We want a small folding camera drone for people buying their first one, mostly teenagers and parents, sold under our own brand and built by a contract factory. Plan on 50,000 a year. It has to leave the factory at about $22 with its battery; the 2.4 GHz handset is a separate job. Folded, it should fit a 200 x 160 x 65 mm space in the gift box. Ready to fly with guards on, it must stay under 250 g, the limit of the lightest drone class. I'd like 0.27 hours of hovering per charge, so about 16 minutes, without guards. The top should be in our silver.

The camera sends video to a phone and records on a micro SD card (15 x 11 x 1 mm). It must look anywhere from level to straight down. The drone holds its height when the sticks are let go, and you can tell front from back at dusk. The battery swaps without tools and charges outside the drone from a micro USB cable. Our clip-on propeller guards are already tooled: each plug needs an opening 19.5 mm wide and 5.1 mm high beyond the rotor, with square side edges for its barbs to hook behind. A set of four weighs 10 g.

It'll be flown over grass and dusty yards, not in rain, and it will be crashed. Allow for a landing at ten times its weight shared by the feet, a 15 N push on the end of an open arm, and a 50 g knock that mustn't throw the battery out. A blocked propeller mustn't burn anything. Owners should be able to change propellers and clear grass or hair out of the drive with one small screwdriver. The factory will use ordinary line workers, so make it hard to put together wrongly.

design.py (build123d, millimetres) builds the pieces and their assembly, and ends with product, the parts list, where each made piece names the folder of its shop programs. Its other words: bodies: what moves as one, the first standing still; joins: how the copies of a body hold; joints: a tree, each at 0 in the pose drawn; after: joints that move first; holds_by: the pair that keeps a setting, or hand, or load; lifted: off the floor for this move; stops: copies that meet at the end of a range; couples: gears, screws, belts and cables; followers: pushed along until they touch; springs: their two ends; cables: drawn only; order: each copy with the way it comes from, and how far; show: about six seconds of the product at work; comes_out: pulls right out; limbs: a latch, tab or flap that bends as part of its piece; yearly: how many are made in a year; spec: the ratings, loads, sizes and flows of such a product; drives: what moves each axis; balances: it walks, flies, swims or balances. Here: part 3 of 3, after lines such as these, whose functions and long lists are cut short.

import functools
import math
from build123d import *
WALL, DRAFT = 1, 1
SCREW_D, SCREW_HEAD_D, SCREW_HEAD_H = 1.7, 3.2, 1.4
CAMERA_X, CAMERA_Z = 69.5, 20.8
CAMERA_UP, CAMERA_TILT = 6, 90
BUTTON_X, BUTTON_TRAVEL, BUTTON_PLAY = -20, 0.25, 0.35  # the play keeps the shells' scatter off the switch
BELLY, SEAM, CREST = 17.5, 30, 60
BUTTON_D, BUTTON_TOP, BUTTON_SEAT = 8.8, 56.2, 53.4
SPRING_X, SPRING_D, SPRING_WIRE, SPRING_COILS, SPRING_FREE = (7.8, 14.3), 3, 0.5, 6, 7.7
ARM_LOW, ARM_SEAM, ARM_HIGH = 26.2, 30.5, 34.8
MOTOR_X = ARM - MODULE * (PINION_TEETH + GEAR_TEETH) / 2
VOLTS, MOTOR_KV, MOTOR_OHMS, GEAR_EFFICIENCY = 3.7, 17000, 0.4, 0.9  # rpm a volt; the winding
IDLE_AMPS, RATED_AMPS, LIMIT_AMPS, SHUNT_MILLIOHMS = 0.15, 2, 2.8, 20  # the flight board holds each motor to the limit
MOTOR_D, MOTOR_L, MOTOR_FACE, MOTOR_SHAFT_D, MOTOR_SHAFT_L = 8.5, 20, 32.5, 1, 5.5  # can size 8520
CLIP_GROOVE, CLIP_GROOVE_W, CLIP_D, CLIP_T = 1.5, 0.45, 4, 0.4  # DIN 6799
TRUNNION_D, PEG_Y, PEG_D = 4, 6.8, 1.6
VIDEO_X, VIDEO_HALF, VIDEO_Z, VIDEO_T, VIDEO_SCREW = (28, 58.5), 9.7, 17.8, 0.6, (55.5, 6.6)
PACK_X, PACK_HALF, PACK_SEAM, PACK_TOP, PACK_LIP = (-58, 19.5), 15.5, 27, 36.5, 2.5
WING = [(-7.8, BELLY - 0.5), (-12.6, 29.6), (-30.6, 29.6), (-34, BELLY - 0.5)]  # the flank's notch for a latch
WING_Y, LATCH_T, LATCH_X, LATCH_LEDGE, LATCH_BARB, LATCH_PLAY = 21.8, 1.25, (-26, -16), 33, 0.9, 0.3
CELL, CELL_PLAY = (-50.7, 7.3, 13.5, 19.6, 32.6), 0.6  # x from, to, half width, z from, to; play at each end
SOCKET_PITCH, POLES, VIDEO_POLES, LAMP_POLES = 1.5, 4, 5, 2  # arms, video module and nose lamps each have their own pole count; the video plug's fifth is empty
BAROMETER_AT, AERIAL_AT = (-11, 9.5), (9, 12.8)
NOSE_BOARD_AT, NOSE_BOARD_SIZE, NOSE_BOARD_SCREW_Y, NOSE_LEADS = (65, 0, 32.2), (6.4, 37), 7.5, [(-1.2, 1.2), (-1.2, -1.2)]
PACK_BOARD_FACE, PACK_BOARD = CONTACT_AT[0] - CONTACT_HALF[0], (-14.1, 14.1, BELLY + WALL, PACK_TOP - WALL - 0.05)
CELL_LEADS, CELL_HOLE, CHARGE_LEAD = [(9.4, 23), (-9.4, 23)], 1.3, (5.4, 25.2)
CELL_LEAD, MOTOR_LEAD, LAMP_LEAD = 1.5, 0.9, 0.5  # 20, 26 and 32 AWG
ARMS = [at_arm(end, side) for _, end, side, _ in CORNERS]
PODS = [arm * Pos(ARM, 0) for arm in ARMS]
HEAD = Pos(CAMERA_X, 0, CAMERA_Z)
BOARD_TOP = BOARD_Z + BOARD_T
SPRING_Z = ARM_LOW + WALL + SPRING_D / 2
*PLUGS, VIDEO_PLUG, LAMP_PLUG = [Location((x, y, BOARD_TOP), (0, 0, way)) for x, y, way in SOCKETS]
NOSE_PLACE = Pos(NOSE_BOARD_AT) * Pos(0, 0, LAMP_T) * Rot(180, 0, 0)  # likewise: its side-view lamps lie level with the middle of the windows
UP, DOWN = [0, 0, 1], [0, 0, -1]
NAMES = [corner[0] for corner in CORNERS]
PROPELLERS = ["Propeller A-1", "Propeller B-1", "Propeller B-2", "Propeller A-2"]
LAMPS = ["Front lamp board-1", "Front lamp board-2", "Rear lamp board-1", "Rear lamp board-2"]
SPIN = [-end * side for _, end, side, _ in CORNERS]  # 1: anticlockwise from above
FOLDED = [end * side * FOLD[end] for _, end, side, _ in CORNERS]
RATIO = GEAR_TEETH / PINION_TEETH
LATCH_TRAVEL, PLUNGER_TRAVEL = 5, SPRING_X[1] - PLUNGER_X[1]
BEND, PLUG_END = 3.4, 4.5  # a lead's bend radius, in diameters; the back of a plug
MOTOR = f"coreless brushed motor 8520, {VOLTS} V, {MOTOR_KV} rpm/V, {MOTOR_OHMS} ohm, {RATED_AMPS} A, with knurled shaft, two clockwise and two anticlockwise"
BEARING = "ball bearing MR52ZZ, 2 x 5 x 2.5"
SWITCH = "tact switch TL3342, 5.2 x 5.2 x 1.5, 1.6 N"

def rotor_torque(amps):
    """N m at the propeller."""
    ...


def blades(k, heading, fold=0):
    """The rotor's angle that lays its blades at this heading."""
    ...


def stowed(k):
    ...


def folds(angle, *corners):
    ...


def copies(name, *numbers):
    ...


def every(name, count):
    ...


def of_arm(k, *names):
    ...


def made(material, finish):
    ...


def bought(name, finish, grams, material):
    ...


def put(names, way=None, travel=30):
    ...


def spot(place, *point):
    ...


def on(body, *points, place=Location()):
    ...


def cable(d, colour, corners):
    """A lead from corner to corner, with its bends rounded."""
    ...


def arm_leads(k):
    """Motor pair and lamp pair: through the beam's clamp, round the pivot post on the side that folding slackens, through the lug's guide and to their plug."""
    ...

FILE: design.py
def body_leads():
    leads, tab_x, video_top = [], CELL[1] + 1, VIDEO_Z + VIDEO_T
    for n, colour in enumerate(("red", "black", "yellow", "white")):
        pin, y = SOCKET_PITCH * (n - 2), SOCKET_PITCH * (n - 1.5) - 5.5
        leads.append(cable(0.6, colour, on("frame", (PLUG_END, pin, 1), (12, pin, 1), place=VIDEO_PLUG) + on("frame", (50.5, y, 28), (50.5, y, video_top + 2.5))))
    for n, (colour, (x, y)) in enumerate(zip(("white", "black"), NOSE_LEADS)):
        pin = SOCKET_PITCH * (n - 0.5)
        leads.append(cable(LAMP_LEAD, colour, on("frame", (PLUG_END, pin, 1), (11, pin, 1), place=LAMP_PLUG) + on("frame", (x, y, -6.3), (x, y, 0), place=NOSE_PLACE)))
    for d, colour, (y, z), start in ((CELL_LEAD, "red", CELL_LEADS[0], 0.8), (CELL_LEAD, "black", CELL_LEADS[1], -0.8), (0.6, "orange", CHARGE_LEAD, 0.5)):
        turn_x = PACK_BOARD_FACE + 0.3 + abs(y - start) / 2
        leads.append(cable(d, colour, on("pack", (tab_x, start, z), (turn_x, start, z), (turn_x, y, z), (PACK_BOARD_FACE, y, z))))
    # The camera's flat cable, 5 wide, has a loop that pays out the 10 mm that tilting takes
    loop = [(57.3, 0, CAMERA_Z), (57.3, 0, 29), (53.3, 0, 29), (53.3, 0, video_top + 0.6), (55, 0, video_top + 0.6)]
    flat = on("camera", (CAMERA_X - 2, 0, CAMERA_Z)) + on("frame", *loop)
    x, y = AERIAL_AT
    radio = on("frame", (x, y, BOARD_TOP), (x, y, BOARD_TOP + 5), (x - 28, y + 1.5, BOARD_TOP + 5.5))  # the aerials end free; a quarter wave at 2.4 GHz
    video = on("frame", (29, 8.3, video_top), (29, 8.3, 23.5), (34, 20, 21), (54, 21, 19.6))
    return [*leads, cable(0.3, "orange", flat), cable(0.6, "grey", radio), cable(0.8, "grey", video)]


def arm_steps(k):
    name = NAMES[k]
    rings = [[f"Bearing {ring} ring-{k + n}" for ring in ("outer", "inner")] for n in (1, 5)]
    return [
        {"group": f"{name} drive", "steps": [put(of_arm(k, "Carrier")), put(rings[0], DOWN, 12), put(rings[1], UP, 8), put(of_arm(k, "Motor can", "Motor shaft"), DOWN, 25), put(of_arm(k, "Pinion"), UP, 8)]},
        {"group": f"{name} foot", "steps": [put(of_arm(k, "Arm bottom")), put(of_arm(k, "Foot lens"), UP, 25), put(of_arm(k, "Detent plunger"), UP, 8), put(of_arm(k, "Detent spring"), UP, 8)]},
        {"group": f"{name} spindle", "steps": [put(of_arm(k, "Rotor shaft")), put(of_arm(k, "Main gear"), UP, 12), put(of_arm(k, "Propeller adapter"), UP, 8)]},
        {"group": f"{name} arm", "steps": [
            put(of_arm(k, "Arm top")), put([f"@{name} drive"], DOWN, 15), put([f"@{name} spindle"], UP, 22), put(of_arm(k, "Shaft clip"), list(ARMS[k].x_axis.direction), 20),
            put([LAMPS[k]], DOWN, 18), put(of_arm(k, "Lamp screw"), DOWN, 22), put([f"@{name} foot"], DOWN, 25),
            put(copies("Pod screw", k + 1, k + 5) + of_arm(k, "Beam screw"), DOWN, 40), put(of_arm(k, "Pod cap"), UP, 20)]}]


REAR_ACROSS = {**blades(2, 90), **blades(3, 90)}
MADE = {
    "Lower shell": made("ABS", "black plastic"), "Upper shell": made("ABS", "silver paint"), "Canopy": made("ABS", "silver paint"),
    "Back panel": made("ABS", "silver paint"), "Nose lens": made("PC", "clear"), "Power button": made("PC", "clear"),
    "Belly cover": made("ABS", "black plastic"), "Camera shell": made("ABS", "black plastic"),
    "Pack tray": made("ABS", "black plastic"), "Pack lid": made("ABS", "black plastic"), "Cell pad": made("foam", "dark grey foam"), "Barometer foam": made("foam", "dark grey foam"),
    "Arm top": made("ABS", "black plastic"), "Arm bottom": made("ABS", "black plastic"), "Pod cap": made("ABS", "silver paint"), "Socket cover": made("ABS", "black plastic"),
    "Foot lens": made("PC", "clear"), "Detent plunger": made("acetal (POM)", "white plastic"), "Detent spring": made("spring steel", "steel"), "Carrier": made("PA6-GF30", "white plastic"),
    "Pinion": made("PA6", "white plastic"), "Main gear": made("acetal (POM)", "white plastic"), "Rotor shaft": made("stainless steel 304", "stainless steel"),
    "Propeller adapter": made("PA6", "black plastic"), "Propeller A": made("PP", "#262626 plastic"), "Propeller B": made("PP", "#262626 plastic"),
    **{f"{name} board": made("FR4", "green plastic") for name in ("Flight", "Front lamp", "Rear lamp", "Nose lamp", "Pack")}}
SCREWS = {"Propeller": 5, "Beam": 5, "Pod": 6, "Lamp": 5, "Pivot": 6, "Belly": 6, "Canopy": 5, "Board": 5, "Nose board": 4, "Cover": 5, "Video": 4, "Pack": 6}

product = {
    "name": "Folding camera quadcopter",
    "yearly": 50000,
    "pieces": {
        **{name: {"folder": name.lower().replace(" ", "_"), **words} for name, words in MADE.items()},
        **{f"{name} screw": {"bought": f"TAPPING {SCREW_D}x{length}"} for name, length in SCREWS.items()},
        "Friction ring": {"bought": f"ORING {TRUNNION_D}x1"}, "Shaft clip": {"bought": f"DIN6799 {CLIP_GROOVE}"},
        "Motor can": bought(MOTOR, "nickel", 4.85, "steel"), "Motor shaft": bought(MOTOR, "steel", 0.15, "steel"),
        "Bearing outer ring": bought(BEARING, "steel", 0.13, "steel"), "Bearing inner ring": bought(BEARING, "steel", 0.06, "steel"),
        "Switch body": bought(SWITCH, "steel", 0.08, "PA6"), "Switch plunger": bought(SWITCH, "black plastic", 0.01, "PA6"),
        "Cell": bought("lithium polymer pouch cell 3.7 V 1800 mAh 25C, with protection board, 5 V charging circuit and thermistor", "aluminium", 33, "aluminium"),
        "Camera module": bought("camera module 2 MP with lens and flat cable, 2.8 V 0.2 W", "#1c1410 plastic", 1, "PC"),
        "Video module": bought("Wi-Fi video module 3.7 V 1 W, with push-push micro SD holder and downward camera", "green plastic", 3.5, "FR4"),
        "Wire socket": bought("Pico-Lock 504050-0491 socket, 4 poles, 3 A", "black plastic", 0.15, "PA6"), "Wire plug": bought("Pico-Lock 504051-0401 keyed plug, 4 poles, 3 A", "white plastic", 0.1, "PA6"),
        "Video socket": bought("Pico-Lock 504050-0591 socket, 5 poles, 3 A", "black plastic", 0.17, "PA6"), "Video plug": bought("Pico-Lock 504051-0501 keyed plug, 5 poles, 3 A", "white plastic", 0.12, "PA6"),
        "Lamp socket": bought("Pico-Lock 504050-0291 socket, 2 poles, 3 A", "black plastic", 0.11, "PA6"), "Lamp plug": bought("Pico-Lock 504051-0201 keyed plug, 2 poles, 3 A", "white plastic", 0.06, "PA6"),
        "Pack plug": bought("battery blade plug, 4 blades at 2.54, 7 A each", "black plastic", 0.5, "PA6"), "Pack socket": bought("battery blade socket, right angle, 4 poles at 2.54, 7 A each", "black plastic", 0.6, "PA6"),
        "Charging port": bought("micro USB B socket 105017-0001, with four through-hole legs, 1.8 A", "steel", 0.4, "steel")},
    "bodies": {
        "frame": ["Lower shell-1"],
        "camera": every("Camera shell", 2) + every("Friction ring", 2) + ["Camera module-1"],
        "button": ["Power button-1"],
        "switch": ["Switch plunger-1"],
        "pack": ["Pack tray-1", "Pack lid-1", "Cell-1", "Cell pad-1", "Pack board-1", "Pack socket-1", "Charging port-1"] + every("Pack screw", 4),
        **{f"{name} arm": of_arm(k, "Arm top", "Arm bottom", "Detent spring", "Foot lens", "Carrier", "Pod cap", "Socket cover", "Motor can", "Beam screw", "Lamp screw")
           + [LAMPS[k]] + copies("Pod screw", k + 1, k + 5) + copies("Bearing outer ring", k + 1, k + 5) for k, name in enumerate(NAMES)},
        **{f"{name} plunger": of_arm(k, "Detent plunger") for k, name in enumerate(NAMES)},
        **{f"{name} rotor": of_arm(k, "Rotor shaft", "Shaft clip", "Main gear", "Propeller adapter", "Propeller screw") + [PROPELLERS[k]] + copies("Bearing inner ring", k + 1, k + 5) for k, name in enumerate(NAMES)},
        **{f"{name} motor": of_arm(k, "Motor shaft", "Pinion") for k, name in enumerate(NAMES)}},
    "joins": [
        ["Camera shell-1", "Camera shell-2", "press"], ["Barometer foam-1", "Back panel-1", "glue"], ["Cell pad-1", "Pack lid-1", "glue"],
        *([part, "Flight board-1", "solder"] for part in ["Switch body-1", "Pack plug-1", "Video socket-1", "Lamp socket-1"] + every("Wire socket", 4)),
        *([part, "Pack board-1", "solder"] for part in ("Pack socket-1", "Charging port-1")),
        *([f"Wire plug-{n}", f"Wire socket-{n}", "snap"] for n in range(1, 5)), ["Video plug-1", "Video socket-1", "snap"], ["Lamp plug-1", "Lamp socket-1", "snap"],
        *(join for k in range(4) for join in (
            [*of_arm(k, "Motor can", "Carrier"), "press"], [*of_arm(k, "Pinion", "Motor shaft"), "press"],
            [*of_arm(k, "Main gear", "Rotor shaft"), "press"], [*of_arm(k, "Propeller adapter", "Rotor shaft"), "press"],
            [*of_arm(k, "Pod cap", "Arm top"), "snap"], [*of_arm(k, "Socket cover", "Arm top"), "snap"], [*of_arm(k, "Shaft clip", "Rotor shaft"), "snap"],
            *([ring, f"Carrier-{k + 1}", "press"] for ring in copies("Bearing outer ring", k + 1, k + 5))))],

    "joints": [
        *({"name": f"{name} fold", "type": "hinge", "on": "frame", "moves": f"{name} arm", "at": spot(ARMS[k], 0, 0, ARM_SEAM), "axis": UP, "range": sorted([0, FOLDED[k]]),
           "after": {**stowed(k), **blades((k + 2) % 4, 90)}, "holds_by": [f"Detent plunger-{k + 1}", "Lower shell-1"]} for k, name in enumerate(NAMES)),
        *({"name": f"{name} detent", "type": "slide", "on": f"{name} arm", "moves": f"{name} plunger", "at": spot(arm, SPRING_X[0], 0, SPRING_Z), "axis": list(arm.x_axis.direction),
           "range": [0, PLUNGER_TRAVEL]} for name, arm in zip(NAMES, ARMS)),
        *({"name": f"{name} rotor", "type": "hinge", "on": f"{name} arm", "moves": f"{name} rotor", "at": spot(PODS[k], 0, 0, ARM_SEAM), "axis": UP} for k, name in enumerate(NAMES)),
        *({"name": f"{name} motor", "type": "hinge", "on": f"{name} arm", "moves": f"{name} motor", "at": spot(ARMS[k], MOTOR_X, 0, MOTOR_FACE), "axis": UP} for k, name in enumerate(NAMES)),
        {"name": "camera tilt", "type": "hinge", "on": "frame", "moves": "camera", "at": list(HEAD.position), "axis": [0, 1, 0], "range": [-CAMERA_UP, CAMERA_TILT], "holds_by": ["Friction ring-1", "Lower shell-1"]},
        {"name": "power button", "type": "slide", "on": "frame", "moves": "button", "at": [BUTTON_X, 0, BUTTON_TOP], "axis": DOWN, "range": [-BUTTON_PLAY, BUTTON_TRAVEL], "holds_by": "hand"},
        {"name": "switch", "type": "slide", "on": "frame", "moves": "switch", "at": [BUTTON_X, 0, BOARD_TOP + 1], "axis": DOWN, "range": [0, BUTTON_TRAVEL], "holds_by": ["Switch plunger-1", "Switch body-1"]},
        # The latches hold the pack at 0; once they are pinched, the hand holds it
        {"name": "pack", "type": "slide", "on": "frame", "moves": "pack", "at": [sum(PACK_X) / 2, 0, PACK_SEAM], "axis": DOWN, "range": [0, PACK_TOP - BELLY + 3], "comes_out": True, "lifted": True,
         "after": {"left latch": LATCH_TRAVEL, "right latch": LATCH_TRAVEL}, "holds_by": ["Pack tray-1", "Lower shell-1"]}],
    "limbs": [{"name": f"{name} latch", "of": "Pack tray-1", "box": [[WING[3][0], min(side * 20.4, side * 24), BELLY + WALL + 0.3], [WING[0][0], max(side * 20.4, side * 24), PACK_TOP]],
               "at": [sum(LATCH_X) / 2, side * (WING_Y - LATCH_T / 2), BELLY + WALL], "axis": [side, 0, 0], "range": [0, LATCH_TRAVEL]} for name, side in (("left", 1), ("right", -1))],
    "stops": [
        *({"joint": f"{name} fold", "at": angle, "between": [f"Arm bottom-{k + 1}", "Lower shell-1"]} for k, name in enumerate(NAMES) for angle in (0, FOLDED[k])),
        *({"joint": f"{name} detent", "at": at, "between": [f"Detent plunger-{k + 1}", stop]} for k, name in enumerate(NAMES) for at, stop in ((0, "Lower shell-1"), (PLUNGER_TRAVEL, f"Arm bottom-{k + 1}"))),
        {"joint": "power button", "at": -BUTTON_PLAY, "between": ["Power button-1", "Canopy-1"]}, {"joint": "switch", "at": BUTTON_TRAVEL, "between": ["Switch plunger-1", "Switch body-1"]},
        {"joint": "camera tilt", "at": CAMERA_TILT, "between": ["Camera shell-1", "Belly cover-1"]},
        {"joint": "pack", "at": 0, "between": ["Pack tray-1", "Lower shell-1"]}],
    "followers": [{"joint": f"{name} detent", "between": [f"Detent plunger-{k + 1}", "Lower shell-1"], "toward": -1} for k, name in enumerate(NAMES)]
                 + [{"joint": "switch", "between": ["Switch plunger-1", "Power button-1"], "toward": -1}],
    "springs": [{"copy": f"Detent spring-{k + 1}", "from": [f"{name} arm", spot(ARMS[k], SPRING_X[1], 0, SPRING_Z)], "to": [f"{name} plunger", spot(ARMS[k], SPRING_X[0], 0, SPRING_Z)]} for k, name in enumerate(NAMES)],
    "couples": [{"follows": f"{name} motor", "drive": f"{name} rotor", "ratio": -RATIO, "between": of_arm(k, "Pinion", "Main gear")} for k, name in enumerate(NAMES)],
    # A motor gives 0.56 mN m an ampere; with leads, plug, switch and shunt its circuit has 0.48 ohm. A propeller lifts 0.464 N for 5.4 mN m at 5600 rpm.
    #   Hover, 1.93 N: 5710 rpm and 5.6 mN m; 2.13 V of back EMF at 1.9 A, so 3.0 V, which the cell gives to the end of its charge.
    #   Full throttle at 3.7 V: 6660 rpm and 7.6 mN m; 2.48 V of back EMF at 2.54 A; the four lift 2.63 N. At 3.5 V they lift 2.41 N, at 3.3 V 2.2 N.
    "drives": [{"joint": f"{name} rotor", "by": of_arm(k, "Motor can", "Motor shaft"), "rated": rotor_torque(RATED_AMPS), "peak": rotor_torque(LIMIT_AMPS), "speed": 39900} for k, name in enumerate(NAMES)],
    "balances": True,
    # Cell rail, 3.7 V: 6.6 A in hover, 11.6 A at most; from the cell's protection board by two 20 AWG leads, pack board, pack socket and pack plug J1 (two blades a pole).
    #   Motors, 2.8 A each at most: low-side MOSFETs Q1 to Q4 with 2 A flywheel diodes; poles 1 (plus) and 2 of each of the sockets J2 to J5; one pair along each arm.
    #   A blocked motor would draw 7.7 A. U1 reads a 20 milliohm shunt under each MOSFET every millisecond, cuts the duty back to 2.8 A, and turns all gates off once a motor has drawn that for 0.3 s at under half duty.
    #   Foot lamps, 10 mA each, and nose lamps, 18 mA: switched by Q5; poles 3 (plus) and 4 of J2 to J5, and J7.
    #   Video module with both cameras, 0.3 A: switched by Q6 and Q7, so that it is dead when the craft is off; J6, with a serial pair; a flat cable goes on to the nose camera.
    # Logic rail, 3.0 V, 40 mA, from regulator U5: controller U1, gyroscope and accelerometer U2, barometer U3, radio U4; power button SW1 on an input of U1.
    #   U1 also reads the cell's voltage, and lands the craft from 3.3 V.
    # The handset's stop button turns all four gates off; there are no brakes or encoders.
    # Charging, out of the craft: 5 V from the pack board's micro USB socket by one lead to the charging circuit on the cell's protection board, and back by the minus lead.
    "cables": [lead for k in range(4) for lead in arm_leads(k)] + body_leads(),
    "order": [
        *(group for k in range(4) for group in arm_steps(k)),
        {"group": "head", "steps": [put(["Camera shell-1"]), put(["Camera module-1"], UP, 12), put(["Camera shell-2"], UP, 10), put(["Friction ring-1"], [0, 1, 0], 5), put(["Friction ring-2"], [0, -1, 0], 5)]},
        {"group": "video", "steps": [put(["Belly cover-1"]), put(["Video module-1"], UP, 12), put(every("Video screw", 2), UP, 12)]},
        {"group": "controller", "steps": [put(["Flight board-1"]), put(["Switch body-1", "Switch plunger-1"], UP, 6), put(every("Wire socket", 4) + ["Video socket-1", "Lamp socket-1"], UP, 6), put(["Pack plug-1"], DOWN, 6)]},
        # The top is built lying on its back; the button is then captive, and the craft is closed standing on its feet
        {"group": "top", "steps": [put(["Canopy-1"]), put(["Power button-1"], DOWN, 30), put(["Back panel-1"], DOWN, 30), put(["Upper shell-1"], DOWN, 35), put(every("Canopy screw", 5), DOWN, 30), put(["Barometer foam-1"], DOWN, 20)]},
        {"group": "lid", "steps": [put(["Pack lid-1"]), put(["Cell pad-1"], DOWN, 12)]},
        {"group": "terminals", "steps": [put(["Pack board-1"]), put(["Pack socket-1", "Charging port-1"], [1, 0, 0], 5)]},
        {"group": "pack", "steps": [put(["Pack tray-1"]), put(["Cell-1"], UP, 20), put(["@terminals"], UP, 15), put(["@lid"], UP, 15), put(every("Pack screw", 4), UP, 18)]},
        put(["Lower shell-1"]), put(["@head"], DOWN, 15), put(["@video"], DOWN, 12), put(every("Cover screw", 2), DOWN, 12),
        put(["@controller"], UP, 15), put(every("Board screw", 4), UP, 12), put(["Nose lamp board-1"], UP, 15), put(every("Nose board screw", 2), UP, 20),
        *(put([f"@{name} arm"], UP, 45) for name in NAMES),
        *({"put": [name], "path": [list(place.x_axis.direction * 5), [0, 0, 12]]} for name, place in zip(every("Wire plug", 4) + ["Video plug-1", "Lamp plug-1"], [*PLUGS, VIDEO_PLUG, LAMP_PLUG])),
        put(["Nose lens-1"], UP, 20), put(["@top"], UP, 30), put(every("Pivot screw", 4), UP, 30), put(every("Belly screw", 6), DOWN, 45),
        *(put(of_arm(k, "Socket cover"), list(arm.x_axis.direction), 12) for k, arm in enumerate(ARMS)),
        put(PROPELLERS, UP, 15), put(every("Propeller screw", 4), UP, 15), put(["@pack"], DOWN, 40)],
    "show": [
        {"move": {**stowed(0), **stowed(1), **REAR_ACROSS}, "seconds": 0.4},
        {"move": folds(1, 0, 1), "seconds": 0.7},
        {"move": {**folds(1, 2, 3), **stowed(2), **stowed(3)}, "seconds": 0.7},
        {"move": {**folds(0, 2, 3), **REAR_ACROSS}, "seconds": 0.7},
        {"move": folds(0, 0, 1), "seconds": 0.7},
        {"move": {"power button": BUTTON_TRAVEL}, "seconds": 0.2},
        {"move": {"power button": 0}, "light": True, "seconds": 0.2},
        {"move": {"camera tilt": CAMERA_TILT * 0.6}, "seconds": 0.6},
        {"move": {f"{name} rotor": spin * 1800 for name, spin in zip(NAMES, SPIN)}, "seconds": 2.2, "steady": True}],
    "spec": {"grams": 179, "volts": VOLTS, "watts": 23, "run_hours": 0.27,
             # One foot's share of a hard landing, at ten times the weight; a finger on the pod that folds an arm against its stop; the pack on its latches, at 50 g
             "loads": [{"on": "Arm bottom-1", "newtons": 5, "way": UP, "at": spot(ARMS[0], MOTOR_X, 0, 0)}, {"joint": "front left fold", "newtons": 15},
                       {"on": "Pack tray-1", "newtons": 23, "way": DOWN, "at": [sum(LATCH_X) / 2, 0, CELL[3]]}]},
}
